Tattoo artists who do shading and colour fill need a hand-held coil tattoo machine: an electromagnet drives a group of needles up and down while a foot switch is pressed. They work for several hours a day, so the machine has to be small and light, and the needles must keep an even beat.

The artist pushes a standard grip tube into the machine from below and changes it by hand, without tools. The needle bar runs through the tube and hooks by its grommet on a pin on the machine. The artist sets the stroke to taste, and the setting must hold while the machine runs. Power comes from an adjustable DC supply through a cord with an RCA plug.

In use the machine is covered by a bag, and afterwards it is wiped with disinfectant. It need not be sealed. It is a middle-priced professional tool: cost matters, but behaviour in the hand matters more.

| Subject | Target or limit |
|---|---|
| Volume | 400 a year |
| Size without grip, needle and cord | at most 90 long, 45 wide, 100 mm high |
| Mass, same condition | at most 220 g |
| Supply | 6 V DC; RCA plug with 3.2 mm pin, on an 8.3 mm barrel |
| Needle stroke, running | 3 to 4 mm |
| Speed at 6 V, no needle bar fitted | 90 to 110 Hz |
| Grip tubes held | 7.9 to 8.0 mm outside, including 5/16 inch |
| Pin for the needle bar's grommet | 3.2 mm, its middle within 1 mm of the tube's axis |
| Downward load on that pin | 4.5 N without damage |
| Stroke setting | stays put while running |

# The design

## What the needle asks of the magnet

The machine is a buzzer: a magnet pulls an iron bar down, the movement opens a contact, and a spring returns the bar. At 100 Hz that is 360,000 strokes an hour, so a sliding bearing in the drive is a poor idea. The 4.5 N on the pin is the worst outside load. The tube clamp sees far more, because a wing nut tightened by hand pulls about 900 N.

I measure from the tube's axis and the underside of the tube boss.

## Two coils in a row

| Option | Result at the brief's limits |
|---|---|
| One coil, same diameter, same total turns | Winding 41 mm high, not 20.5; the machine grows from 84 to about 105 mm. Too high |
| One coil, same height | About 26.5 mm across; mean turn 35% longer. Flux must return through the thin hinge spring or another air gap |
| Two coils side by side | The coils alone take 43 mm of the 45 mm width, with no room for the contact's support |
| Two coils in line | 81 mm long, 37 mm wide. Chosen |

With opposite poles, flux runs up one core, through the bar, down the other and back through the base. The bar has 5 × 8 = 40 mm² of steel, the base 5 × 12 = 60 mm².

Each winding has 8 layers of 0.5 mm wire, 296 turns. The mean turn is 40 mm, so 11.8 m of wire gives 1.0 ohm. Two in series draw at most 6 V / 2 ohm = 3 A.

The sleeved coils are 21.2 mm across at a pitch of 22 mm. The rear one clears the cord socket's tail by 4 mm.

## A hinge without play

A pivot pin needs a return spring as well, and 0.05 mm of play would take half the 0.1 mm clearance that I want at the rear core. A flat leaf spring is both hinge and return spring.

It is 0.45 mm thick and free for 8 mm. Its shelf slopes 4°, so pulling the bar level bends it 4°:

- Torque: 206,000 × 0.081 mm⁴ × 0.070 / 8 = 145 N·mm, or 2.7 N at the pin, 53 mm away.
- Stress at the narrow end, 9.8 mm wide: about 440 MPa, where tempered spring strip yields above 1,000 MPa. Running, the stress swings between about 0 and 440 MPa. That the laser-cut edges stand this isn't shown: they must be polished, and springs run for their full life, before release.

At rest the contact screw holds the bar 2.6° up. The remaining 1.4° of bend presses the contact with about 1.2 N. At 2.8° the running stroke, with overshoot, would be an estimated 3.8 to 4.1 mm; the lower rest takes 53 mm × 0.2° = 0.2 mm off and leaves 3.6 to 3.9 mm.

The front core stops the bar. It stands on a 0.1 mm shim, so the rear core stays 0.1 mm clear. If both cores touched, leftover magnetism would hold the bar harder.

The bar is 8 mm wide, but its last 10 mm are 15 mm wide, to slow the beat. Without this head it would run at an estimated 110 to 117 Hz bare and 100 to 106 Hz with a 1.5 g needle bar, as if 1.5 / ((117 / 106)² − 1) = 6.9 g moved at the pin. The head adds 7 × 5 × 10 = 350 mm³ of steel, or 2.7 g, worth 2.7 × (44 / 53)² = 1.9 g at the pin. That gives 117 × √(6.9 / 8.8) = 104 Hz at the fast end of the estimate and 98 Hz at the slow end. The shorter stroke quickens the beat by up to √(3.8 / 3.6), or 3%, so I count on 98 to 107 Hz.

## Where the contact can stand

The bar and its pin fill the centre plane up to the tube, so an arm rising from the boss would be in their way. The contact post therefore hangs on a side plate, 0.9 mm clear of the coil sleeves. A full rectangle over the same points, 64 × 68 × 2.5 mm, weighs 85 g and would take the machine to about 260 g. A Y-shaped plate weighs about 19 g.

A bowed front spring, 0.7 mm thick, rides on the bar and meets the contact screw. With the bar down the gap is 42.9 mm × 2.6° = 1.9 mm, less 0.2 mm as the spring relaxes: 1.7 mm. On the return it also cushions the bar.

Current goes from the socket through both windings to the insulated post, then through contact screw, springs and frame back to the socket. The frame is thus at supply minus. A 47 µF capacitor across the windings takes the spike when the contact opens. The voltage reverses there, so it is non-polar.

A nylon-tipped set screw in the end of the post locks the contact screw. A second hole in the plate gives the post another position.

## Gripping a tube without tools

A set screw would press the tube at one spot and could dent it. I slit the boss instead and free its far half with a cross cut, so that the wing nut draws it in like a jaw. The 1.5 mm wall round the nose is the jaw's spring.

The bore is 8.03 mm. Closing it on a 5/16 inch tube takes an estimated 105 N at the nut. The wall then sees 105 × 13.7 / 4.2 mm³ = about 340 MPa, just under the yield of S355. The rest of the 900 N squeezes the tube. On a 7.9 mm tube the wall sees 340 × 0.13 / 0.0925 = about 480 MPa. The squeeze adds a pull of 750 × 8.9 / 4.76 = 1,400 N, or 80 MPa, which makes about 560 MPa. S355 would yield and leave the bore about 0.01 mm smaller, so the frame is of S690QL, which yields at 690 MPa. Brazing the rear spacer softens it only near the shelf, some 70 mm from this wall.

The 0.8 mm slit is the jaw's stop if someone tightens the clamp empty. The slit's end is 17.76 mm from the middle of the nose wall and the tube's axis 4.76 mm, so the bore closes by 0.8 × 4.76 / 17.76 = 0.214 mm. By the same sum that is about 790 MPa, a little past yield. If the wall springs back only 690 / 790 of the way, the bore stays at 8.00 mm. In S355 it would stay at an estimated 7.98 mm, and a full 8.0 mm tube would then need a push.

## Making 400 a year

Moulds and dies don't pay at this number. A frame bolted up from pieces would put joints between the shelf and the core seats, whose heights set the 0.1 mm clearance. So the frame is one piece.

| Piece | Material | Process and what it asks |
|---|---|---|
| Frame | S690QL steel | Profile cut and milled from 12 mm plate, powder coated; one outline, masked seats |
| Side plate | S235 steel | Laser cut, tumbled, powder coated; clearance holes only |
| Cores | S235 steel | Turned, blackened; standard clip groove |
| Armature bar | S235 steel | Sawn from 15 × 5 mm flat bar, milled narrower behind the head, pin turned, blackened; pin on the bar's centre line |
| Springs | Spring steel | Laser cut from tempered strip, edges polished; only the front one is rolled |
| Coil washers | Phenolic laminate | Laser cut; flat |
| Windings | Enamelled copper | Wound on the taped core; even number of layers |
| Post, spacers | Brass C360 | Turned; stock drill sizes |
| Insulators | Phenolic laminate | Turned from rod |
| Contact screw | Copper | Turned and threaded; run-out under the head |

The other screws and washers, shims, clips, wing nut, RCA socket, capacitor, solder tag, tape and shrink sleeve are bought.

## Order of assembly

1. Braze the rear spacer into the frame, then coat. Fit the socket.
2. Build each coil on its core and screw both to the base, the front one over its shim.
3. Glue the capacitor to the sleeves and solder all leads.
4. Stack the springs on the bar and clamp the rear spring on the shelf. A slot in it sets the pin over the tube.
5. Gauge the rear core's clearance, and only then threadlock the coil screws.
6. Fit the side plate with its insulators, then post, wing nut, contact screw and lock screw.

## Check against the brief

| Target | Verdict |
|---|---|
| 400 a year | Met: no piece needs a mould or die. The cost is still to be worked out |
| Size | Met: 81 × 37 × 84 mm, within 90 × 45 × 100 mm; 91 mm high with the wing nut upright |
| Mass | Met: I aimed at 180 g; the pieces add up to about 196 g, under the limit of 220 g |
| Supply, plug | Met: standard RCA socket for a 3.2 mm pin, 8.3 mm across; 2 ohm on 6 V |
| Stroke 3 to 4 mm | Not shown yet: 2.4 mm pressed by hand; with overshoot an estimated 3.6 to 3.9 mm, too near the limit to trust, to be measured |
| Speed 90 to 110 Hz | Open: an estimated 98 to 107 Hz bare, 91 to 98 Hz with a 1.5 g needle bar; to be measured, as is the evenness of the beat |
| Tubes 7.9 to 8.0 mm | Met by estimate at 7.9 mm: the nose wall sees 560 MPa, under the yield of 690 MPa. Uncertain at 8.0 mm: tightened empty, the bore stays at an estimated 8.00 mm or more, which is to be tested |
| Pin over the tube | Met: 3.2 mm; 0.4 to 0.5 mm off axis over the whole swing, where 1 mm is allowed |
| 4.5 N on the pin | Met: 440 MPa in the rear spring, which yields above 1,000 MPa; under 20 MPa in bar, pin and upright, which yield at 235 MPa or more |
| Setting stays put | To be tested |
| Wiping with disinfectant | Not shown: blackened steel can rust when wet. To be tested; if it rusts, bar, cores, screws, washers, clips and wing nut need plating, and the springs stainless strip |

With a needle bar on, the speed suits shading. A thinner front spring in place of the bar's wide head would slow the machine only a little and keep the contact closed longer, with more heat in the coils. Coil heating over a long session under the bag, wear where the bar strikes the front core, and the inner insulator, which the post's screw loads in shear over the plate's hole, still need testing.

Stroke and speed are to be measured on a first machine, because the estimate of the overshoot leaves out the bar's wide head. If the stroke comes out long, each quarter turn of the contact screw takes 0.7 / 4 × 53 / 42.9 = 0.2 mm off at the pin, and quickens the beat a little. If the beat comes out too fast, the bar's wide head must be made longer.

The frame's S690QL is dearer to mill than S355, and the bore after tightening empty and the base's leftover magnetism have to be tested. If the bore stays too small, the slit must be 0.6 mm: that keeps the wall to 790 × 0.6 / 0.8 = 590 MPa and still closes the bore by 0.16 mm. If the bar sticks, the front core needs a thicker shim.

design.py (build123d, millimetres) builds the pieces and their assembly, and ends with product, the parts list, where each made piece names the folder of its shop programs. Its other words: bodies: what moves as one, the first standing still; joins: how the copies of a body hold; joints: a tree, each at 0 in the pose drawn; after: joints that move first; holds_by: the pair that keeps a setting, or hand, or load; stops: copies that meet at the end of a range; followers: pushed along until they touch; springs: their two ends; cables: drawn only; order: each copy with the way it comes from, and how far; show: about six seconds of the product at work; stands: false if it is held, hung or bolted down; comes_out: pulls right out; flexes: a piece that bends as the hinge; bends: pressed aside as the other moves; in_place: wound, tied or threaded where it sits; limbs: a latch, tab or flap that bends as part of its piece; yearly: how many are made in a year; spec: the ratings, loads, sizes and flows of such a product.

FILE: design.py
"""Twin-coil tattoo machine. The tube's axis is x = 0, and the needle works in the plane y = 0."""
from math import acos, atan2, cos, hypot, radians, sin, sqrt, tan

from build123d import *


M4, M4_PITCH, M4_DRILL, M4_CLEAR = 4, 0.7, 3.3, 4.5
M5, M5_PITCH, M5_DRILL, M5_CLEAR = 5, 0.8, 4.2, 5.5
RUN_OUT, EDGE = 1.2, 0.3  # drilled beyond a blind thread; chamfer on turned pieces

# Frame
FRAME_W, FRAME_EDGE = 12, 0.4
BASE_LOW, BASE_TOP, BOSS_TOP = 8, 13, 11.5
BACK_X, UPRIGHT_X, BEND_OUT, BEND_IN = -65, -60.5, 15, 10
SHELF_FRONT, SHELF_BACK, SHELF_LOW = -55, -70.3, 39.8
BOSS_BACK, BOSS_STEP, FLARE_Z = -13, -8.5, 36.4
CLAMP_AT, EYE_AT, JACK_Z = (-8.9, 6.7), (-62.8, 40.3), 30.7  # the side plate's two screws, and the jack
SHELF_TAP, JACK_HOLE = 5.7, 6.2
SOCKET_D, SOCKET_DEPTH = 6.1, 1.6  # for the rear spacer; the drill's point stays clear of the spring screw's hole
SINK_D = 9  # for ISO 10642 M4 heads

# Tube clamp: a slit and a cross cut free the far half of the boss, and the wing nut draws this jaw onto the tube
TUBE_BORE, TUBE_LEAD = 8.03, 0.5  # for a standard 8 mm or 5/16 inch grip tube, which comes from below
NOSE_R, TAPER_X = 5.5, -5  # the thin wall round the bore is the jaw's spring
SLIT_W, CROSS_W = 0.8, 2  # the slit shuts just under a 7.9 tube, and is the jaw's stop when the clamp is tightened empty
SAW_D, SAW_AT = 20, (-6.5, 14.3)  # where the slit runs out in the base
JAW_SWING = 1.1  # degrees about the nose, which shut the bore on a 5/16 inch tube; that takes 105 N of the nut's 900
JAW_ROOT = (NOSE_R + TUBE_BORE / 2) / 2
TANGENT = atan2(FRAME_W / 2, TAPER_X) - acos(NOSE_R / hypot(FRAME_W / 2, TAPER_X))
NOSE_X, NOSE_Y = NOSE_R * cos(TANGENT), NOSE_R * sin(TANGENT)

# Coils
COIL_XS = (-41.7, -19.7)
CORE_L, CORE_HEAD_D, CORE_HEAD_T = 28.8, 10, 2.3
CORE_D, CORE_TAP = 8, 9
CLIP_GROOVE, CLIP_SLOT, CLIP_T, CLIP_D = 7, 0.95, 0.9, 14  # DIN 6799 size 7
SHIM_T = 0.1  # under the front core, which stops the bar; the rear core stays as much clear, so that the bar doesn't stick
CHEEK_D, CHEEK_T, CHEEK_Z = 20, 1.5, 3  # the coil washers
START_SLOT, FINISH_HOLE, LEAD_RS = 2.4, 1.5, (5.2, 8.3)  # for the winding's sleeved ends
TURNS, WINDING_D = 37, 17.4  # turns in a layer
WIRE_D, ENAMEL_D, LAYERS, TAPE_T = 0.5, 0.55, 8, 0.15  # 296 turns and 1 ohm a coil
TAIL_DROP, TAIL_L, TAIL_R, TAIL_WAYS = 2.9, 6, 0.8, (225, 0)  # the two ends, to which the leads are soldered
WINDING_Z, WINDING_BORE = CHEEK_Z + CHEEK_T, CORE_D + 2 * TAPE_T
SPOOL_H = CORE_L - CORE_HEAD_T - CHEEK_T - WINDING_Z
SLEEVE_T, SLEEVE_LIPS, SLEEVE_NECKS = 0.6, (0.6, 2), (1.5, 3)  # the wall as shrunk; below and above

# Armature: lengths run along the rear spring, from the middle of its free length
SHELF_SLOPE, FLEX_L = 4, 8  # the flat rear spring bends from the shelf's slope to level: 440 MPa at most, and 2.75 N at the pin
# Running, the bar swings about 1.4 degrees past its rest: a stroke of 3.7 at about 100 Hz on 6 V
RISE = 2.6  # its slope at rest, which the contact screw sets for that stroke and not to the longest
BAR_L, BAR_W, BAR_T, BAR_BACK = 45, 8, 5, FLEX_L / 2
HEAD_L, HEAD_W = 10, 15  # the bar's wide front end, worth 1.9 g at the pin, slows the beat
PIN_D, PIN_L = 3.2, 8  # takes a standard needle bar grommet
PIVOT = (-52.6, 0, BASE_TOP + SHIM_T + CORE_L + BAR_T)
RIDGE_X = PIVOT[0] - FLEX_L / 2  # the shelf is level from here on, and its edge stays clear of the spring
SHELF_SCREW, BAR_SCREW = -10.5, 8.8
REAR_T, REAR_ENDS = 0.45, (-17.5, 12.8)
SPRING_HOLE, SPRING_SLOT = 4.2, 2  # the slot sets the pin over the tube
FRONT_T, FRONT_ROOT, FRONT_FLAT = 0.7, 4.5, 8
FRONT_R, FRONT_BEND, FRONT_TIP, FRONT_TIP_W = 60, 25, 4.3, 4.5
REAR_FREE, FRONT_FREE = SHELF_SLOPE - RISE, 0.9  # degrees of preload: 1.2 N on the contact

# Side plate: the corners of its outline as x, z and radius
PLATE_T, PLATE_EDGE = 2.5, 0.5
PLATE_OUTLINE = [
    (-6.3, 70, 0.8), (-27.6, 67.2, 6), (-25.8, 58.7, 1), (-29.8, 49, 28), (-27.8, 39.4, 0.6),  # head and back of the stem
    (-36, 40.6, 36), (-49.5, 38.2, 22), (-58.6, 42.4, 4), (-61.6, 45.2, 4), (-67.8, 42.8, 4), (-66, 36.3, 4), (-52, 32.9, 35),  # rear arm
    (-14.2, 37.5, 26), (-14.2, 1.8, 4.9), (-4, 1.8, 4.9), (-4, 19.5, 28),  # front leg
    (-18.2, 36.4, 15), (-17.6, 50.6, 16), (-5.6, 60.4, 7)]  # front of the stem
POST_AT, LINER_AT, POST_HOLE = (-12.3, 63.1), (-20.4, 62), 6.5
SPACER_D, SPACER_L = 8, 5.5
SPACER_BORE, PILOT_D, PILOT_L = 5.2, 6, 1.5  # the front one's bore, the rear one's pilot
PLATE_IN = -FRAME_W / 2 - SPACER_L
PLATE_OUT = PLATE_IN - PLATE_T

# Binding post and contact screw
BUSH_D, BUSH_T = 12.5, 1.2  # the insulators
SPIGOT_D, SPIGOT_L, BUSH_BORE = 6.2, 1.1, 4.2
TAG_T, TAG_EYE, TAG_LEAN, TAG_SLEEVE_L = 0.3, 12.25, 20, 10
POST_D, LOCK_L = 8, 5
POST_FOOT, POST_END = PLATE_IN + BUSH_T + TAG_T, M4 / 2 + LOCK_L
CONTACT_LEAN, KNOB_D, KNOB_L, WAIST_D, WAIST_R, NECK_L = 25, 6, 7.5, 4.3, 1, 1.5
CONTACT_L, POINT_D, POINT_L = 29.5, 1, 1.5

# Bought parts
WASHER_T, LARGE_WASHER_T, LOCK_WASHER_T = 0.8, 1, 1.2
SAFETY_WASHER_T, PACKING_T, SHELF_SCREW_L, BAR_SCREW_L, WING_BOSS = 0.5, 0.3, 6, 8, 6.5
JACK_D, JACK_L, JACK_PIN = 8.3, 10.5, 3.2  # RCA (phono) socket
JACK_THREAD, JACK_PITCH, JACK_NECK, JACK_TAIL, JACK_BORE, NUT_AF, NUT_T = 6, 0.75, 7.5, 10, 4.4, 8, 2
CAP_D, CAP_L, CAP_WIRE, CAP_STUB = 6.3, 16, 0.6, 3.5
CAP_AT = (sum(COIL_XS) / 2, -sqrt((WINDING_D + 2 * SLEEVE_T + CAP_D) ** 2 - (COIL_XS[1] - COIL_XS[0]) ** 2) / 2, 18.8)  # it lies against both sleeves
LEAD_D, SPLICE_D = 2.2, 1.3

UP, DOWN = (Align.CENTER, Align.CENTER, Align.MIN), (Align.CENTER, Align.CENTER, Align.MAX)
FLIP = Rot(180, 0, 0)


def side(spot, y):
    """The place (x, z) at depth y, with its z axis toward the side plate."""
    return Pos(spot[0], y, spot[1]) * Rot(90, 0, 0)


def at(place, *point):
    return list((place * Pos(*point)).position)


COILS = [Pos(COIL_XS[0], 0, BASE_TOP), Pos(COIL_XS[1], 0, BASE_TOP + SHIM_T)]
JAW = side(CLAMP_AT, FRAME_W / 2) * FLIP
JACK = Pos(BACK_X, 0, JACK_Z) * Rot(0, -90, 0)
ARM = Pos(PIVOT) * Rot(0, -RISE, 0)
SHELF = Pos(PIVOT) * Rot(0, -SHELF_SLOPE, 0) * Pos(SHELF_SCREW, 0, 0)
FRONT = ARM * Pos(BAR_SCREW, 0, REAR_T)
FRONT_FACE = Plane(FRONT * Pos(FRONT_FLAT, 0, FRONT_T + FRONT_R) * Rot(0, -FRONT_BEND, 0) * Pos(0, 0, -FRONT_R))
POST = Pos(POST_AT[0], 0, POST_AT[1]) * Rot(0, -CONTACT_LEAN, 0)
CONTACT = Location(POST.z_axis.intersect(FRONT_FACE), POST.orientation)  # the screw's point rests on the front spring
LOCK = side(POST_AT, M4 / 2) * FLIP
TAG = side(POST_AT, POST_FOOT) * Rot(0, 0, -90 - TAG_LEAN)
CAP_ROUTE = [at(Pos(CAP_AT), 0, 0, CAP_L), (-31.3, -7.6, 41), (-31, -9, 45), (-28, -9.3, 47.3), (-22, -9.6, 44.5),
             *(at(TAG, TAG_EYE + x, 0, -CAP_WIRE / 2) for x in (TAG_SLEEVE_L / 2 + 0.5, -2))]  # the capacitor's upper lead
TAILS = [[(0, -r, SPOOL_H / TURNS), (0, -r, -TAIL_DROP), at(Pos(0, -r, -TAIL_DROP) * Rot(0, 0, way), TAIL_L, 0, 0)] for r, way in zip(LEAD_RS, TAIL_WAYS)]


def shelf_z(x):
    return PIVOT[2] + (x - PIVOT[0]) * tan(radians(SHELF_SLOPE))


def rounded(corners):
    """A face from corners (x, y, radius)."""
    with BuildSketch() as outline:
        with BuildLine():
            FilletPolyline(*[corner[:2] for corner in corners], radius=[corner[2] for corner in corners], close=True)
        make_face()
    return outline.sketch


def turned(*points):
    """A solid of revolution about z from points (radius, z)."""
    with BuildPart() as piece:
        with BuildSketch(Plane.XZ):
            Polygon(*points, align=None)
        revolve(axis=Axis.Z)
    return piece.part


def ring(bore, d, height, edge=0):
    with BuildPart() as piece:
        Cylinder(d / 2, height, align=UP)
        if edge:
            chamfer(piece.edges().filter_by(GeomType.CIRCLE), edge)
        Hole(bore / 2)
    return piece.part


def drilled(d, depth):
    """The room of a blind hole, with the drill's point."""
    return turned((0, 0), (d / 2, 0), (d / 2, -depth), (0, -depth - 0.3 * d))


def tapped(depth):
    """The room of a blind M4 hole: the thread, and the drill that goes ahead of it."""
    return drilled(M4_DRILL, depth + RUN_OUT) + turned((0, 0), (M4 / 2, 0), (M4 / 2, -depth), (0, -depth))


def frame_outline():
    return rounded([
        (NOSE_R, 0, 0), (NOSE_R, BOSS_TOP, 0), (BOSS_STEP, BOSS_TOP, 1), (BOSS_STEP - 2, BASE_TOP, 1),
        (UPRIGHT_X, BASE_TOP, BEND_IN), (UPRIGHT_X, FLARE_Z, 2), (SHELF_FRONT - 3, SHELF_LOW, 1), (SHELF_FRONT, SHELF_LOW, 1),
        (SHELF_FRONT, shelf_z(RIDGE_X), 0), (RIDGE_X, shelf_z(RIDGE_X), 0), (SHELF_BACK, shelf_z(SHELF_BACK), 0), (SHELF_BACK, SHELF_LOW + 1, 4),
        (BACK_X, FLARE_Z, 2), (BACK_X, BASE_LOW, BEND_OUT), (BOSS_BACK, BASE_LOW, 0), (BOSS_BACK, 0, 1)])


def make_frame():
    with BuildPart() as frame:
        with BuildSketch(Plane.XZ):
            add(frame_outline())
        extrude(amount=FRAME_W / 2, both=True)
        with BuildSketch():  # round nose
            with BuildLine():
                Polyline((NOSE_X, NOSE_Y), (TAPER_X, FRAME_W / 2), (TAPER_X, FRAME_W), (FRAME_W, FRAME_W), (FRAME_W, 0))
                mirror(about=Plane.XZ)
                ThreePointArc((NOSE_X, NOSE_Y), (NOSE_R, 0), (NOSE_X, -NOSE_Y))
            make_face()
        extrude(amount=BOSS_TOP, dir=(0, 0, 1), mode=Mode.SUBTRACT)
        rims = frame.edges().group_by(Axis.Y)[0] + frame.edges().group_by(Axis.Y)[-1]
        nose = frame.edges().filter_by_position(Axis.X, TAPER_X + 1, NOSE_R + 1).filter_by(Plane.XY)
        fillet(rims.filter_by_position(Axis.X, SHELF_BACK - 1, TAPER_X - 1) + nose, FRAME_EDGE)
        with Locations(FLIP):
            CounterSinkHole(TUBE_BORE / 2, TUBE_BORE / 2 + TUBE_LEAD, BOSS_TOP, 90)
        with Locations(*[Pos(x, 0, BASE_LOW) * FLIP for x in COIL_XS]):
            CounterSinkHole(M4_CLEAR / 2, SINK_D / 2, BASE_TOP - BASE_LOW, 90)
        with Locations(JAW):
            CounterBoreHole(M5 / 2, M5_CLEAR / 2, FRAME_W / 2)
        with BuildSketch(Plane.XZ):  # slit
            Rectangle(-BOSS_BACK, BASE_TOP, align=(Align.MAX, Align.MIN))
            with Locations(SAW_AT):
                Circle(SAW_D / 2)
        extrude(amount=SLIT_W / 2, both=True, mode=Mode.SUBTRACT)
        with Locations((BOSS_BACK, -SLIT_W / 2, BASE_LOW)):  # cross cut
            Box(CROSS_W, FRAME_W, BASE_TOP, align=(Align.MAX, Align.MIN, Align.MIN), mode=Mode.SUBTRACT)
        add(side(EYE_AT, -FRAME_W / 2) * drilled(SOCKET_D, SOCKET_DEPTH), mode=Mode.SUBTRACT)
        add(SHELF * tapped(SHELF_TAP), mode=Mode.SUBTRACT)
        with Locations(JACK):
            Hole(JACK_HOLE / 2, UPRIGHT_X - BACK_X)
    return frame.part


def plate_outline():
    with BuildSketch() as outline:
        add(rounded(PLATE_OUTLINE))
        for spot, d in ((POST_AT, POST_HOLE), (LINER_AT, POST_HOLE), (EYE_AT, M4_CLEAR), (CLAMP_AT, M5_CLEAR)):
            with Locations(spot):
                Circle(d / 2, mode=Mode.SUBTRACT)
    return outline.sketch


def make_side_plate():
    with BuildPart() as plate:
        extrude(plate_outline(), PLATE_T, dir=(0, 0, 1))
        fillet(plate.edges().filter_by(Plane.XY), PLATE_EDGE)
    return plate.part


def make_rear_spacer():
    with BuildPart() as spacer:  # brazed into the frame by its pilot, and tapped for the plate screw
        Cylinder(SPACER_D / 2, SPACER_L, align=UP)
        Cylinder(PILOT_D / 2, PILOT_L, align=DOWN)
        Hole(M4 / 2)
    return spacer.part


def make_front_spacer():
    return ring(SPACER_BORE, SPACER_D, SPACER_L)


def make_core():
    with BuildPart() as core:
        Cylinder(CORE_D / 2, CORE_L, align=UP)
        with Locations((0, 0, CORE_L)):
            Cylinder(CORE_HEAD_D / 2, CORE_HEAD_T, align=DOWN)
        rims = core.edges().filter_by(GeomType.CIRCLE).sort_by(Axis.Z)
        chamfer([rims[0], rims[-1]], EDGE)
        with BuildSketch(Plane.XY.offset(CHEEK_Z)):  # clip groove
            Circle(CORE_D / 2)
            Circle(CLIP_GROOVE / 2, mode=Mode.SUBTRACT)
        extrude(amount=-CLIP_SLOT, mode=Mode.SUBTRACT)
        add(FLIP * tapped(CORE_TAP), mode=Mode.SUBTRACT)
    return core.part


def make_top_coil_washer():
    return ring(CORE_D + 0.2, CHEEK_D, CHEEK_T)


def make_bottom_coil_washer():
    with BuildPart() as washer:
        add(make_top_coil_washer())
        with BuildSketch():
            SlotCenterPoint((0, -LEAD_RS[0] / 2), (0, 0), START_SLOT)
            with Locations((0, -LEAD_RS[1])):
                Circle(FINISH_HOLE / 2)
        extrude(amount=CHEEK_T, mode=Mode.SUBTRACT)
    return washer.part


def make_winding():
    # Enamelled wire, wound tight on the taped core between its washers. The layers are drawn as one ring with the turns of the outer one
    pitch, inner, crest = SPOOL_H / TURNS, WINDING_BORE / 2, WINDING_D / 2
    root = crest - 0.3 * pitch
    with BuildPart() as winding:
        with BuildSketch(Plane.XZ):
            with BuildLine():
                Polyline((root, SPOOL_H), (inner, SPOOL_H), (inner, 0), (root, 0))
                for k in range(TURNS):
                    ThreePointArc((root, k * pitch), (crest, (k + 0.5) * pitch), (root, (k + 1) * pitch))
            make_face()
        revolve(axis=Axis.Z)
        for tail in TAILS:
            with BuildLine():
                FilletPolyline(*map(Vector, tail), radius=TAIL_R)
            with BuildSketch(Plane(tail[0])):
                Circle(WIRE_D / 2)
            sweep()
    return winding.part


def make_armature_bar():
    with BuildPart() as bar:
        with BuildSketch():
            add(leaf((0, BAR_W / 2, 1), (BAR_L - HEAD_L, BAR_W / 2, 2), (BAR_L - HEAD_L, HEAD_W / 2, 1), (BAR_L, HEAD_W / 2, 1)))
        extrude(amount=BAR_T / 2, both=True)
        fillet(bar.edges().group_by(Axis.Z)[0] + bar.edges().group_by(Axis.Z)[-1], EDGE)
        with BuildSketch(Plane.YZ.offset(BAR_L)):
            Circle(PIN_D / 2)
        extrude(amount=PIN_L)
        chamfer(bar.edges().sort_by(Axis.X)[-1], EDGE)
        with Locations((BAR_SCREW - BAR_BACK, 0)):
            Hole(M4 / 2)
    return bar.part


def leaf(*half):
    return rounded([*[(x, -y, r) for x, y, r in half], *reversed(half)])


def rear_spring_outline():
    with BuildSketch() as outline:
        add(leaf((REAR_ENDS[0], FRAME_W / 2, 1), (SHELF_SCREW + 4, FRAME_W / 2, 5), (REAR_ENDS[1], BAR_W / 2, 1)))
        with Locations((SHELF_SCREW, 0)):
            SlotCenterToCenter(SPRING_SLOT, SPRING_HOLE, mode=Mode.SUBTRACT)
        with Locations((BAR_SCREW, 0)):
            Circle(SPRING_HOLE / 2, mode=Mode.SUBTRACT)
    return outline.sketch


def make_rear_spring():
    with BuildPart() as spring:  # cut flat, and drawn as the contact screw holds it bent
        with BuildSketch(Plane.XZ):
            with BuildLine():
                flat = Line((REAR_ENDS[1], REAR_T / 2), (BAR_BACK, REAR_T / 2))
                bow = JernArc(flat @ 1, flat % 1, FLEX_L / radians(REAR_FREE), REAR_FREE)
                PolarLine(bow @ 1, -REAR_ENDS[0], 180 + REAR_FREE)
            trace(line_width=REAR_T)
        extrude(amount=FRAME_W, both=True)
        extrude(rear_spring_outline(), BAR_T, both=True, mode=Mode.INTERSECT)
    return spring.part


def front_spring_outline(length):
    with BuildSketch() as outline:
        add(leaf((-FRONT_ROOT, BAR_W / 2, 3), (FRONT_ROOT, BAR_W / 2, 5), (length, FRONT_TIP_W / 2, 1.5)))
        Circle(SPRING_HOLE / 2, mode=Mode.SUBTRACT)
    return outline.sketch


def make_front_spring():
    with BuildPart() as spring:
        with BuildSketch(Plane.XZ):
            with BuildLine():
                flat = Line((-FRONT_ROOT, FRONT_T / 2), (FRONT_FLAT, FRONT_T / 2))
                bow = JernArc(flat @ 1, flat % 1, FRONT_R + FRONT_T / 2, FRONT_BEND)
                tip = PolarLine(bow @ 1, FRONT_TIP, FRONT_BEND)
            trace(line_width=FRONT_T)
        extrude(amount=BAR_W, both=True)
        extrude(front_spring_outline((tip @ 1).X), FRONT_R, dir=(0, 0, 1), mode=Mode.INTERSECT)
    return spring.part


def make_binding_post():
    with BuildPart() as post:  # tapped through for the post screw and the lock screw, and across for the contact screw
        with Locations((0, 0, POST_FOOT)):
            add(ring(M4, POST_D, POST_END - POST_FOOT, EDGE))
        Cylinder(M4 / 2, 2 * POST_D, rotation=(90, 0, 0), mode=Mode.SUBTRACT)
    return post.part


def make_insulator():
    with BuildPart() as bush:
        Cylinder(BUSH_D / 2, BUSH_T, align=UP)
        Cylinder(SPIGOT_D / 2, SPIGOT_L, align=DOWN)
        Hole(BUSH_BORE / 2)
    return bush.part


def make_contact_screw():
    with BuildPart() as screw:
        with Locations((0, 0, CONTACT_L)):
            Cylinder(KNOB_D / 2, KNOB_L, align=DOWN)
        chamfer(screw.edges().filter_by(GeomType.CIRCLE), EDGE)
        with Locations((0, 0, CONTACT_L - KNOB_L / 2)):
            Torus(WAIST_D / 2 + WAIST_R, WAIST_R, mode=Mode.SUBTRACT)
        Cone(POINT_D / 2, M4 / 2, POINT_L, align=UP)
        with Locations((0, 0, POINT_L)):
            Cylinder(M4 / 2, CONTACT_L - KNOB_L - POINT_L, align=UP)
    return screw.part


def socket_screw(head, d, length, key):
    """A head with its shank down to z = -length and its hexagon socket."""
    with BuildPart() as screw:
        add(head)
        Cylinder(d / 2, length, align=DOWN)
        chamfer(screw.edges().sort_by(Axis.Z)[0], 0.11 * d)
        with BuildSketch(Plane.XY.offset(head.bounding_box().max.Z)):
            RegularPolygon(key / 2, 6, major_radius=False, rotation=20)
        extrude(amount=-0.4 * d, mode=Mode.SUBTRACT)
    return screw.part


def make_button_screw(d=M4, length=12, key=2.5):
    with BuildPart() as head:  # ISO 7380
        with BuildSketch(Plane.XZ):
            with BuildLine():
                rim = Polyline((0.4 * d, 0.55 * d), (0, 0.55 * d), (0, 0), (0.95 * d, 0), (0.95 * d, 0.08 * d))
                RadiusArc(rim @ 0, rim @ 1, 1.1 * d)
            make_face()
        revolve(axis=Axis.Z)
    return socket_screw(head.part, d, length, key)


def make_plate_screw():
    return make_button_screw(length=8)

def make_clamp_screw():
    return make_button_screw(M5, 25, 3)


def make_spring_screw(length=SHELF_SCREW_L):
    return socket_screw(turned((0, 0), (3.5, 0), (3.5, 2.5), (3.2, 2.8), (0, 2.8)), M4, length, 2.5)  # DIN 7984


def make_bar_screw():
    return make_spring_screw(BAR_SCREW_L)


def make_coil_screw():
    return socket_screw(turned((0, -2.48), (M4 / 2, -2.48), (4.48, 0), (0, 0)), M4, 12, 2.5)  # ISO 10642


def make_washer():
    return ring(4.3, 9, WASHER_T)


def make_large_washer():
    return ring(4.3, 12, LARGE_WASHER_T, 0.15)


def make_lock_washer():
    with BuildPart() as washer:
        add(ring(4.1, 7, LOCK_WASHER_T, 0.25))
        Box(0.4, 7, 3 * LOCK_WASHER_T, align=(Align.CENTER, Align.MIN, Align.CENTER), mode=Mode.SUBTRACT)
    return washer.part


def make_safety_washer():
    return ring(4.3, 7, SAFETY_WASHER_T)  # ribbed and dished, drawn pressed flat


def make_shim(t=SHIM_T):
    return ring(4.1, 8, t)  # DIN 988


def make_packing_shim():
    return make_shim(PACKING_T)  # keeps the bar screw's tip inside the bar


def make_e_clip():
    with BuildPart() as clip:
        with BuildSketch():
            Circle(CLIP_D / 2)
            Circle(CLIP_GROOVE / 2, mode=Mode.SUBTRACT)
            Rectangle(5.84, CLIP_D, align=(Align.CENTER, Align.MAX), mode=Mode.SUBTRACT)
        extrude(amount=CLIP_T)
    return clip.part


def make_core_tape():
    return ring(CORE_D, WINDING_BORE, SPOOL_H)

def make_coil_sleeve():
    rim, waist, top = CHEEK_D / 2, WINDING_D / 2, SPOOL_H + 2 * CHEEK_T

    def skin(t):
        return [(rim - SLEEVE_LIPS[0], -t), (rim + t / 2, -t), (rim + t, -t / 2), (rim + t, CHEEK_T + t / 3), (waist + t, CHEEK_T + SLEEVE_NECKS[0] + t / 3),
                (waist + t, top - CHEEK_T - SLEEVE_NECKS[1]), (rim + t, top - CHEEK_T), (rim + t, top + t / 2), (rim + t / 2, top + t), (rim - SLEEVE_LIPS[1], top + t)]
    return turned(*skin(SLEEVE_T), *dict.fromkeys(reversed(skin(0))))


def make_wing_nut():
    with BuildPart() as nut:  # DIN 315 M5
        for way in (-1, 1):
            with BuildSketch(Plane.XZ):
                with Locations((way * 9.1, 9.1)):
                    Circle(3.9)
                with Locations((way * 3, WING_BOSS / 2)):
                    Circle(2.3)
                make_hull()
            extrude(amount=1.15, both=True)
        fillet(nut.edges().group_by(Axis.Y)[0] + nut.edges().group_by(Axis.Y)[-1], 0.7)
        Cone(5.5, 4, WING_BOSS, align=UP)
        Hole(M5 / 2)
    return nut.part


def make_lock_screw():
    with BuildPart() as screw:
        add(turned((1, 1), (1.6, 1), (M4 / 2, 1.4), (M4 / 2, LOCK_L - 0.4), (1.6, LOCK_L), (0, LOCK_L), (0, 1.9), (1, 1.9)))
        with BuildSketch(Plane.XY.offset(LOCK_L)):
            RegularPolygon(1, 6, major_radius=False)
        extrude(amount=-1.5, mode=Mode.SUBTRACT)
    return screw.part


def make_lock_screw_tip():
    return Cylinder(1, 1.9, align=UP)


def make_solder_tag():
    with BuildPart() as tag:
        with BuildSketch():
            Circle(3.5)
            SlotCenterPoint((TAG_EYE / 2, 0), (TAG_EYE, 0), 3.5)
            Circle(2.15, mode=Mode.SUBTRACT)
            with Locations((TAG_EYE, 0)):
                Circle(0.8, mode=Mode.SUBTRACT)
        extrude(amount=TAG_T)
    return tag.part


def make_tag_sleeve():
    with BuildPart() as sleeve:
        with BuildSketch(Plane.YZ):
            SlotOverall(4.6, 2.6)
            SlotOverall(3.7, 1.7, mode=Mode.SUBTRACT)
        extrude(amount=TAG_SLEEVE_L / 2, both=True)
    return sleeve.part


def make_jack_shell():
    r, neck, bore = JACK_D / 2, JACK_THREAD / 2, JACK_BORE / 2
    return turned((bore, -JACK_NECK), (neck, -JACK_NECK), (neck, 0), (4.5, 0), (4.5, 1.3), (r - 0.2, 1.3), (r - 0.2, 1.7), (r + 0.1, 1.7),
                  (r + 0.1, 3.5), (r, 3.5), (r, JACK_L - 0.5), (r - 0.5, JACK_L), (3.3, JACK_L), (3.3, 2), (bore, 2))


def make_jack_insulator():
    bore, end = JACK_BORE / 2, -JACK_NECK - 0.5
    return turned((1, end), (bore, end), (bore, 2), (3.3, 2), (3.3, JACK_L), (1.9, JACK_L), (1.9, -1), (1, -1))


def make_jack_contact():
    return turned((0, -JACK_TAIL), (1, -JACK_TAIL), (1, -1), (1.9, -1), (1.9, JACK_L - 1), (JACK_PIN / 2, JACK_L - 1), (JACK_PIN / 2, 0), (0, 0))


def make_jack_nut():
    with BuildPart() as nut:
        add(ring(JACK_THREAD, 9.3, NUT_T, 0.4))
        with BuildSketch():
            RegularPolygon(NUT_AF / 2, 6, major_radius=False)
        extrude(amount=NUT_T, mode=Mode.INTERSECT)
    return nut.part


def make_capacitor():
    route = [Vector(*point) - Vector(CAP_AT) for point in CAP_ROUTE]
    with BuildPart() as can:
        Cylinder(CAP_D / 2, CAP_L, align=UP)
        fillet(can.edges().filter_by(GeomType.CIRCLE), 0.6)
        with Locations((0, 0, 2.2)):
            Torus(CAP_D / 2 + 0.5, 0.9, mode=Mode.SUBTRACT)  # the bead that holds the bung
        Cylinder(CAP_WIRE / 2, CAP_STUB, align=DOWN)
        with BuildLine():  # the upper lead, bent over to the solder tag
            Spline(*route[:-1], tangents=[(0, 0, 1), route[-1] - route[-2]])
            Line(*route[-2:])
        with BuildSketch(Plane.XY.offset(CAP_L)):
            Circle(CAP_WIRE / 2)
        sweep()
    return can.part


if __name__ == "__main__":
    core, top_washer, bottom_washer, winding = make_core(), make_top_coil_washer(), make_bottom_coil_washer(), make_winding()
    clip, tape, sleeve, coil_screw = make_e_clip(), make_core_tape(), make_coil_sleeve(), make_coil_screw()
    insulator, large_washer = make_insulator(), make_large_washer()
    assembly = Compound(children=[
        Pos() * make_frame(),  # Frame-1
        side((0, 0), PLATE_IN) * make_side_plate(),  # Side plate-1
        side(EYE_AT, -FRAME_W / 2) * make_rear_spacer(),  # Rear spacer-1
        side(CLAMP_AT, -FRAME_W / 2) * make_front_spacer(),  # Front spacer-1
        side(EYE_AT, PLATE_OUT) * make_plate_screw(),  # Plate screw-1
        side(CLAMP_AT, PLATE_OUT) * make_clamp_screw(),  # Clamp screw-1
        JAW * Rot(0, 0, 25) * make_wing_nut(),  # Wing nut-1
        *[coil * core for coil in COILS],  # Core
        *[coil * Pos(0, 0, CHEEK_Z - CLIP_T) * clip for coil in COILS],  # E-clip
        *[coil * Pos(0, 0, CHEEK_Z) * bottom_washer for coil in COILS],  # Bottom coil washer
        *[coil * Pos(0, 0, WINDING_Z + SPOOL_H) * top_washer for coil in COILS],  # Top coil washer
        *[coil * Pos(0, 0, WINDING_Z) * tape for coil in COILS],  # Core tape
        *[coil * Pos(0, 0, WINDING_Z) * winding for coil in COILS],  # Winding
        *[coil * Pos(0, 0, CHEEK_Z) * sleeve for coil in COILS],  # Coil sleeve
        *[Pos(x, 0, BASE_LOW) * FLIP * coil_screw for x in COIL_XS],  # Coil screw
        Pos(COIL_XS[1], 0, BASE_TOP) * make_shim(),  # Shim-1
        Pos(CAP_AT) * make_capacitor(),  # Capacitor-1
        JACK * make_jack_shell(),  # Jack shell-1
        JACK * make_jack_insulator(),  # Jack insulator-1
        JACK * make_jack_contact(),  # Jack contact-1
        JACK * Pos(0, 0, BACK_X - UPRIGHT_X) * FLIP * make_jack_nut(),  # Jack nut-1
        ARM * Pos(BAR_BACK, 0, -BAR_T / 2) * make_armature_bar(),  # Armature bar-1
        ARM * make_rear_spring(),  # Rear spring-1
        FRONT * make_front_spring(),  # Front spring-1
        SHELF * Pos(0, 0, REAR_T) * large_washer,  # Large washer-1
        SHELF * Pos(0, 0, REAR_T + LARGE_WASHER_T) * make_safety_washer(),  # Safety washer-1
        SHELF * Pos(0, 0, REAR_T + LARGE_WASHER_T + SAFETY_WASHER_T) * make_spring_screw(),  # Spring screw-1
        FRONT * Pos(0, 0, FRONT_T) * make_packing_shim(),  # Packing shim-1
        FRONT * Pos(0, 0, FRONT_T + PACKING_T) * make_washer(),  # Washer-1
        FRONT * Pos(0, 0, FRONT_T + PACKING_T + WASHER_T) * make_lock_washer(),  # Lock washer-1
        FRONT * Pos(0, 0, FRONT_T + PACKING_T + WASHER_T + LOCK_WASHER_T) * make_bar_screw(),  # Bar screw-1
        side(POST_AT, PLATE_OUT) * insulator,  # Insulator-1
        side(POST_AT, PLATE_IN) * FLIP * insulator,  # Insulator-2
        side(POST_AT, PLATE_OUT - BUSH_T) * large_washer,  # Large washer-2
        side(POST_AT, PLATE_OUT - BUSH_T - LARGE_WASHER_T) * make_button_screw(),  # Button screw-1
        TAG * make_solder_tag(),  # Solder tag-1
        TAG * Pos(TAG_EYE, 0, -TAG_T / 4) * make_tag_sleeve(),  # Tag sleeve-1
        POST * Rot(-90, 0, 0) * make_binding_post(),  # Binding post-1
        CONTACT * make_contact_screw(),  # Contact screw-1
        LOCK * make_lock_screw(),  # Lock screw-1
        LOCK * make_lock_screw_tip(),  # Lock screw tip-1
    ])


def lead(*points, d=LEAD_D):
    """A sleeved wire through points on the frame."""
    path = [Vector(*point) for point in points]
    ways = [(b - a).normalized() for a, b in zip(path[:1] + path, path[1:] + path[-1:])]
    return {"d": d, "finish": "black rubber", "through": [["frame", list(point), list(way)] for point, way in zip(path, ways)]}


def made(folder, material, finish, **more):
    return {"folder": folder, "material": material, "finish": finish, **more}


def bought(name, material="steel", finish="blackened steel", **more):
    return {"bought": name, "material": material, "finish": finish, **more}


def thread(male, d, pitch, start, end, place=Pos()):
    return [{"male": male, "d": d, "pitch": pitch, "from": at(place, 0, 0, start), "to": at(place, 0, 0, end)}]


def put(*copies, way=(0, 0, 1), travel=40):
    return {"put": list(copies), "from": list(way), "travel": travel}


def coil_steps(n):
    return {"group": f"coil {n}", "steps": [
        {"put": [f"Core-{n}"]}, put(f"Top coil washer-{n}", way=BELOW), put(f"Bottom coil washer-{n}", way=BELOW), put(f"E-clip-{n}", way=FAR),
        {"put": [f"Core tape-{n}"], "in_place": "wound"}, {"put": [f"Winding-{n}"], "in_place": "wound"}, {"put": [f"Coil sleeve-{n}"], "in_place": "shrunk"}]}


NEAR, FAR, BELOW = [0, -1, 0], [0, 1, 0], [0, 0, -1]
ARMATURE = ["Armature bar-1", "Rear spring-1", "Front spring-1", "Packing shim-1", "Washer-1", "Lock washer-1", "Bar screw-1"]
ARM_UP, SHELF_UP, CONTACT_UP = (list(place.z_axis.direction) for place in (ARM, SHELF, CONTACT))
STARTS, FINISHES = ([[at(coil * Pos(0, 0, WINDING_Z), *point) for point in tail[1:]] for coil in COILS] for tail in TAILS)
NUT_TURN = round(360 * (JAW_ROOT - TAPER_X) * radians(JAW_SWING) / M5_PITCH)
STEEL, FRAME_STEEL = "mild steel S235", "structural steel S690QL"
RCA, SET_SCREW = "RCA panel socket, gold plated, M6x0.75", "set screw with nylon tip M4 x 5, socket 2"

product = {
    "name": "Coil tattoo machine",
    "yearly": 400,
    "stands": False,
    "pieces": {
        "Frame": made("frame", FRAME_STEEL, "#7d1f30 paint", threads=thread(False, M5, M5_PITCH, FRAME_W / 2, SLIT_W / 2, side(CLAMP_AT, 0))),
        "Side plate": made("side_plate", STEEL, "#b81c24 paint"),
        "Rear spacer": made("rear_spacer", "brass C360", "brass"),
        "Front spacer": made("front_spacer", "brass C360", "brass"),
        "Core": made("core", STEEL, "blackened steel"),
        "Top coil washer": made("top_coil_washer", "phenolic laminate", "black plastic"),
        "Bottom coil washer": made("bottom_coil_washer", "phenolic laminate", "black plastic"),
        "Winding": made("winding", "copper", "copper"),
        "Armature bar": made("armature_bar", STEEL, "blackened steel"),
        "Rear spring": made("rear_spring", "spring steel", "blackened steel", flexible=True),
        "Front spring": made("front_spring", "spring steel", "blackened steel", flexible=True),
        "Binding post": made("binding_post", "brass C360", "brass", threads=thread(False, M4, M4_PITCH, -POST_D / 2, POST_D / 2, Rot(90, 0, 0))),
        "Insulator": made("insulator", "phenolic laminate", "#c9b8a8 plastic"),
        "Contact screw": made("contact_screw", "copper", "copper", threads=thread(True, M4, M4_PITCH, POINT_L, CONTACT_L - KNOB_L - NECK_L)),
        "Button screw": bought("ISO7380 M4x12"),
        "Plate screw": bought("ISO7380 M4x8"),
        "Clamp screw": bought("ISO7380 M5x25"),
        "Coil screw": bought("ISO10642 M4x12"),
        "Spring screw": bought("low head socket screw M4 x 6, DIN 7984", threads=thread(True, M4, M4_PITCH, 0, -SHELF_SCREW_L)),
        "Bar screw": bought("low head socket screw M4 x 8, DIN 7984", threads=thread(True, M4, M4_PITCH, 0, -BAR_SCREW_L)),
        "Washer": bought("ISO7089 M4"),
        "Large washer": bought("large or penny washer ISO7093 M4, 12 x 1"),
        "Lock washer": bought("spring lock washer M4, DIN 7980, square section, 4.1 x 7 x 1.2"),
        "Safety washer": bought("ribbed safety lock washer M4, 4.3 x 7 x 0.5, spring steel"),
        "Wing nut": bought("wing nut M5, German form, span 26, steel", threads=thread(False, M5, M5_PITCH, 0, WING_BOSS)),
        "E-clip": bought("DIN6799 7"),
        "Shim": bought("shim ring 4 x 8 x 0.1, steel, DIN 988", finish="steel"),
        "Packing shim": bought("shim ring 4 x 8 x 0.3, steel, DIN 988", finish="steel"),
        "Lock screw": bought(SET_SCREW, threads=thread(True, M4, M4_PITCH, 1, LOCK_L)),
        "Lock screw tip": bought(SET_SCREW, "pa66", "white nylon"),
        "Solder tag": bought("solder tag M4, straight", "brass, tinned", "tinned"),
        "Core tape": bought("polyimide tape 20 wide, two layers", "polyimide", "#c8821e plastic", flexible=True, grams=0.1),
        "Coil sleeve": bought("clear heat-shrink tube 25, 2:1", "polyolefin", "clear", flexible=True, grams=1),
        "Tag sleeve": bought("heat-shrink tube 4.8, 2:1", "polyolefin", "black rubber", flexible=True, grams=0.05),
        "Capacitor": bought("non-polar axial electrolytic capacitor 47 uF 35 V, 6.3 x 16", "tinned copper leads", "black plastic", grams=0.9),
        "Jack shell": bought(RCA, "brass", "gold", threads=thread(True, JACK_THREAD, JACK_PITCH, 0, -JACK_NECK)),
        "Jack insulator": bought(RCA, "acetal (POM)", "black plastic"),
        "Jack contact": bought(RCA, "brass", "gold"),
        "Jack nut": bought("thin panel nut M6x0.75, hexagon 8, 2 thick, brass", "brass", "gold", threads=thread(False, JACK_THREAD, JACK_PITCH, 0, NUT_T)),
    },
    "bodies": {
        "frame": ["Frame-1"],
        "armature": ARMATURE,
        "contact screw": ["Contact screw-1"],
        "lock screw": ["Lock screw-1", "Lock screw tip-1"],
        "wing nut": ["Wing nut-1"],
    },
    "joins": [
        *[[f"{piece}-{n}", f"Core-{n}", "glue"] for n in (1, 2) for piece in ("Top coil washer", "Bottom coil washer", "Core tape")],
        *[[f"E-clip-{n}", f"Bottom coil washer-{n}", "glue"] for n in (1, 2)],  # keeps the clip's mouth at the start lead
        *[[f"Winding-{n}", f"Core tape-{n}", "linked"] for n in (1, 2)],
        *[["Capacitor-1", f"Coil sleeve-{n}", "glue"] for n in (1, 2)],  # a bead of hot-melt along each side of the can
        ["Capacitor-1", "Solder tag-1", "solder"],
        ["Rear spacer-1", "Frame-1", "solder"],  # silver brazed by torch, before the coat
        *[[screw, nut, "glue"] for screw, nut in (("Plate screw-1", "Rear spacer-1"), ("Clamp screw-1", "Frame-1"), ("Coil screw-1", "Core-1"), ("Coil screw-2", "Core-2"),
                                                   ("Button screw-1", "Binding post-1"), ("Jack shell-1", "Jack nut-1"))],
    ],
    "joints": [
        # The bar rises past its rest when it runs, or when the contact screw is backed out. The front spring then bends too, but moves with the bar as one
        {"name": "stroke", "type": "hinge", "on": "frame", "moves": "armature", "at": list(PIVOT), "axis": FAR, "range": [-REAR_FREE, RISE], "flexes": "Rear spring-1"},
        {"name": "lock", "type": "screw", "on": "frame", "moves": "lock screw", "at": list(LOCK.position), "axis": FAR, "pitch": M4_PITCH, "range": [0, 6 * 360], "comes_out": True},
        # Four turns in, the screw has pushed the bar down on the front core. With its screw undone the post can be turned, or moved to the rear hole, but has no joint
        {"name": "gap", "type": "screw", "on": "frame", "moves": "contact screw", "at": list(CONTACT.position), "axis": CONTACT_UP, "pitch": M4_PITCH, "range": [-4 * 360, 16 * 360],
         "comes_out": True, "after": {"lock": 90}, "holds_by": ["Lock screw tip-1", "Contact screw-1"]},
        {"name": "clamp", "type": "screw", "on": "frame", "moves": "wing nut", "at": list(JAW.position), "axis": FAR, "pitch": M5_PITCH, "range": [-NUT_TURN, 7 * 360], "comes_out": True},
    ],
    "limbs": [{"name": "jaw", "of": "Frame-1", "box": [[BOSS_BACK, 0, 0], [NOSE_R, FRAME_W / 2, BASE_TOP]], "at": [JAW_ROOT, 0, BOSS_TOP / 2], "axis": [0, 0, 1], "range": [0, JAW_SWING]}],
    "followers": [{"joint": "jaw", "between": ["jaw", "Wing nut-1"], "toward": -1}],
    "stops": [{"joint": "stroke", "at": RISE, "between": ["Armature bar-1", "Core-2"]}],
    "springs": [{"copy": "Rear spring-1", "from": ["frame", list(SHELF.position)], "to": ["armature", at(ARM, BAR_SCREW, 0, 0)]}],
    "bends": [["Front spring-1", "Contact screw-1"]],
    # Plus runs from the jack through both windings to the post; minus returns through contact screw, springs, frame and jack shell.
    # The windings are spliced finish to finish, which gives the cores opposite poles. The capacitor lies across both, and swings to about -9 V.
    "cables": [
        lead(at(JACK, 0, 0, -JACK_TAIL), (-53, -4, 30.8), (-52.8, -7.5, 30), (-55.2, -8.5, 26), (-54.6, -8.5, 19), (-50.3, -9.4, 14.8), *STARTS[0][::-1]),
        lead(STARTS[0][1], (-42, -10, 13.8), (-35.5, -9.6, 14), (-31.6, -8, 14.3), at(Pos(CAP_AT), 0, 0, -CAP_STUB), CAP_AT),
        lead(*FINISHES[0], (-33.5, -5, 14.2), (-30, -4.5, 14), (-28.9, -6, 14.4), (-28.9, -9, 14.9), (-28.3, -9, 14.9), (-28, -5, 14.4), (-28, 2, 14.4), (-20, 8, 14.4), (-12, 3, 14.4),
             (-11.5, -5, 14.4), *FINISHES[1][::-1], d=SPLICE_D),
        lead(*STARTS[1], (-26, -10.2, 16), (-26.3, -10.2, 19), (-26.3, -10.2, 38), (-24.8, -10.2, 41.6), (-21, -10.1, 42.6), *CAP_ROUTE[-2:]),
        lead(*CAP_ROUTE),  # the sleeve on the capacitor's own lead
    ],
    "order": [
        {"put": ["Frame-1"]}, put("Rear spacer-1", way=NEAR),
        put("Jack shell-1", "Jack insulator-1", "Jack contact-1", way=(-1, 0, 0), travel=20), put("Jack nut-1", way=(1, 0, 0), travel=10),
        # The coil screws get their threadlocker only when the bar is on and the rear core's clearance has been gauged
        put("Shim-1"), coil_steps(1), put("@coil 1"), coil_steps(2), put("@coil 2"), put("Coil screw-1", "Coil screw-2", way=BELOW),
        # All leads are soldered, and the tag's joint is sleeved, before the side plate goes on
        put("Capacitor-1", way=NEAR), put("Solder tag-1", way=NEAR), {"put": ["Tag sleeve-1"], "in_place": "shrunk"},
        {"group": "armature", "steps": [{"put": ARMATURE[:1]}, *[put(copy, way=ARM_UP) for copy in ARMATURE[1:]]]},
        *[put(copy, way=SHELF_UP) for copy in ("@armature", "Large washer-1", "Safety washer-1", "Spring screw-1")],
        {"group": "plate", "steps": [{"put": ["Side plate-1"]}, put("Insulator-1", way=NEAR), put("Insulator-2", way=FAR), put("Large washer-2", way=NEAR), put("Button screw-1", way=NEAR)]},
        put("Front spacer-1", way=NEAR), put("@plate", way=NEAR), put("Plate screw-1", "Clamp screw-1", way=NEAR), put("Binding post-1", way=FAR),
        put("Wing nut-1", way=FAR), put("Contact screw-1", way=CONTACT_UP), put("Lock screw-1", "Lock screw tip-1", way=FAR),
    ],
    "show": [
        {"move": {"clamp": -NUT_TURN}, "seconds": 0.6}, {"move": {"clamp": 0}, "seconds": 0.6},
        {"move": {"lock": 180}, "seconds": 0.3}, {"move": {"gap": 360, "stroke": -0.7}, "seconds": 0.6}, {"move": {"gap": 0, "stroke": 0}, "seconds": 0.6}, {"move": {"lock": 0}, "seconds": 0.3},
        *[{"move": {"stroke": angle}, "seconds": 0.15} for _ in range(11) for angle in (RISE, 0)]],
    "spec": {"volts": 6, "grams": 196, "size": [84, None, 83],
             "loads": [{"on": "Armature bar-1", "newtons": 4.5, "way": BELOW, "at": at(ARM, BAR_BACK + BAR_L + PIN_L / 2, 0, -BAR_T / 2)}]},
}
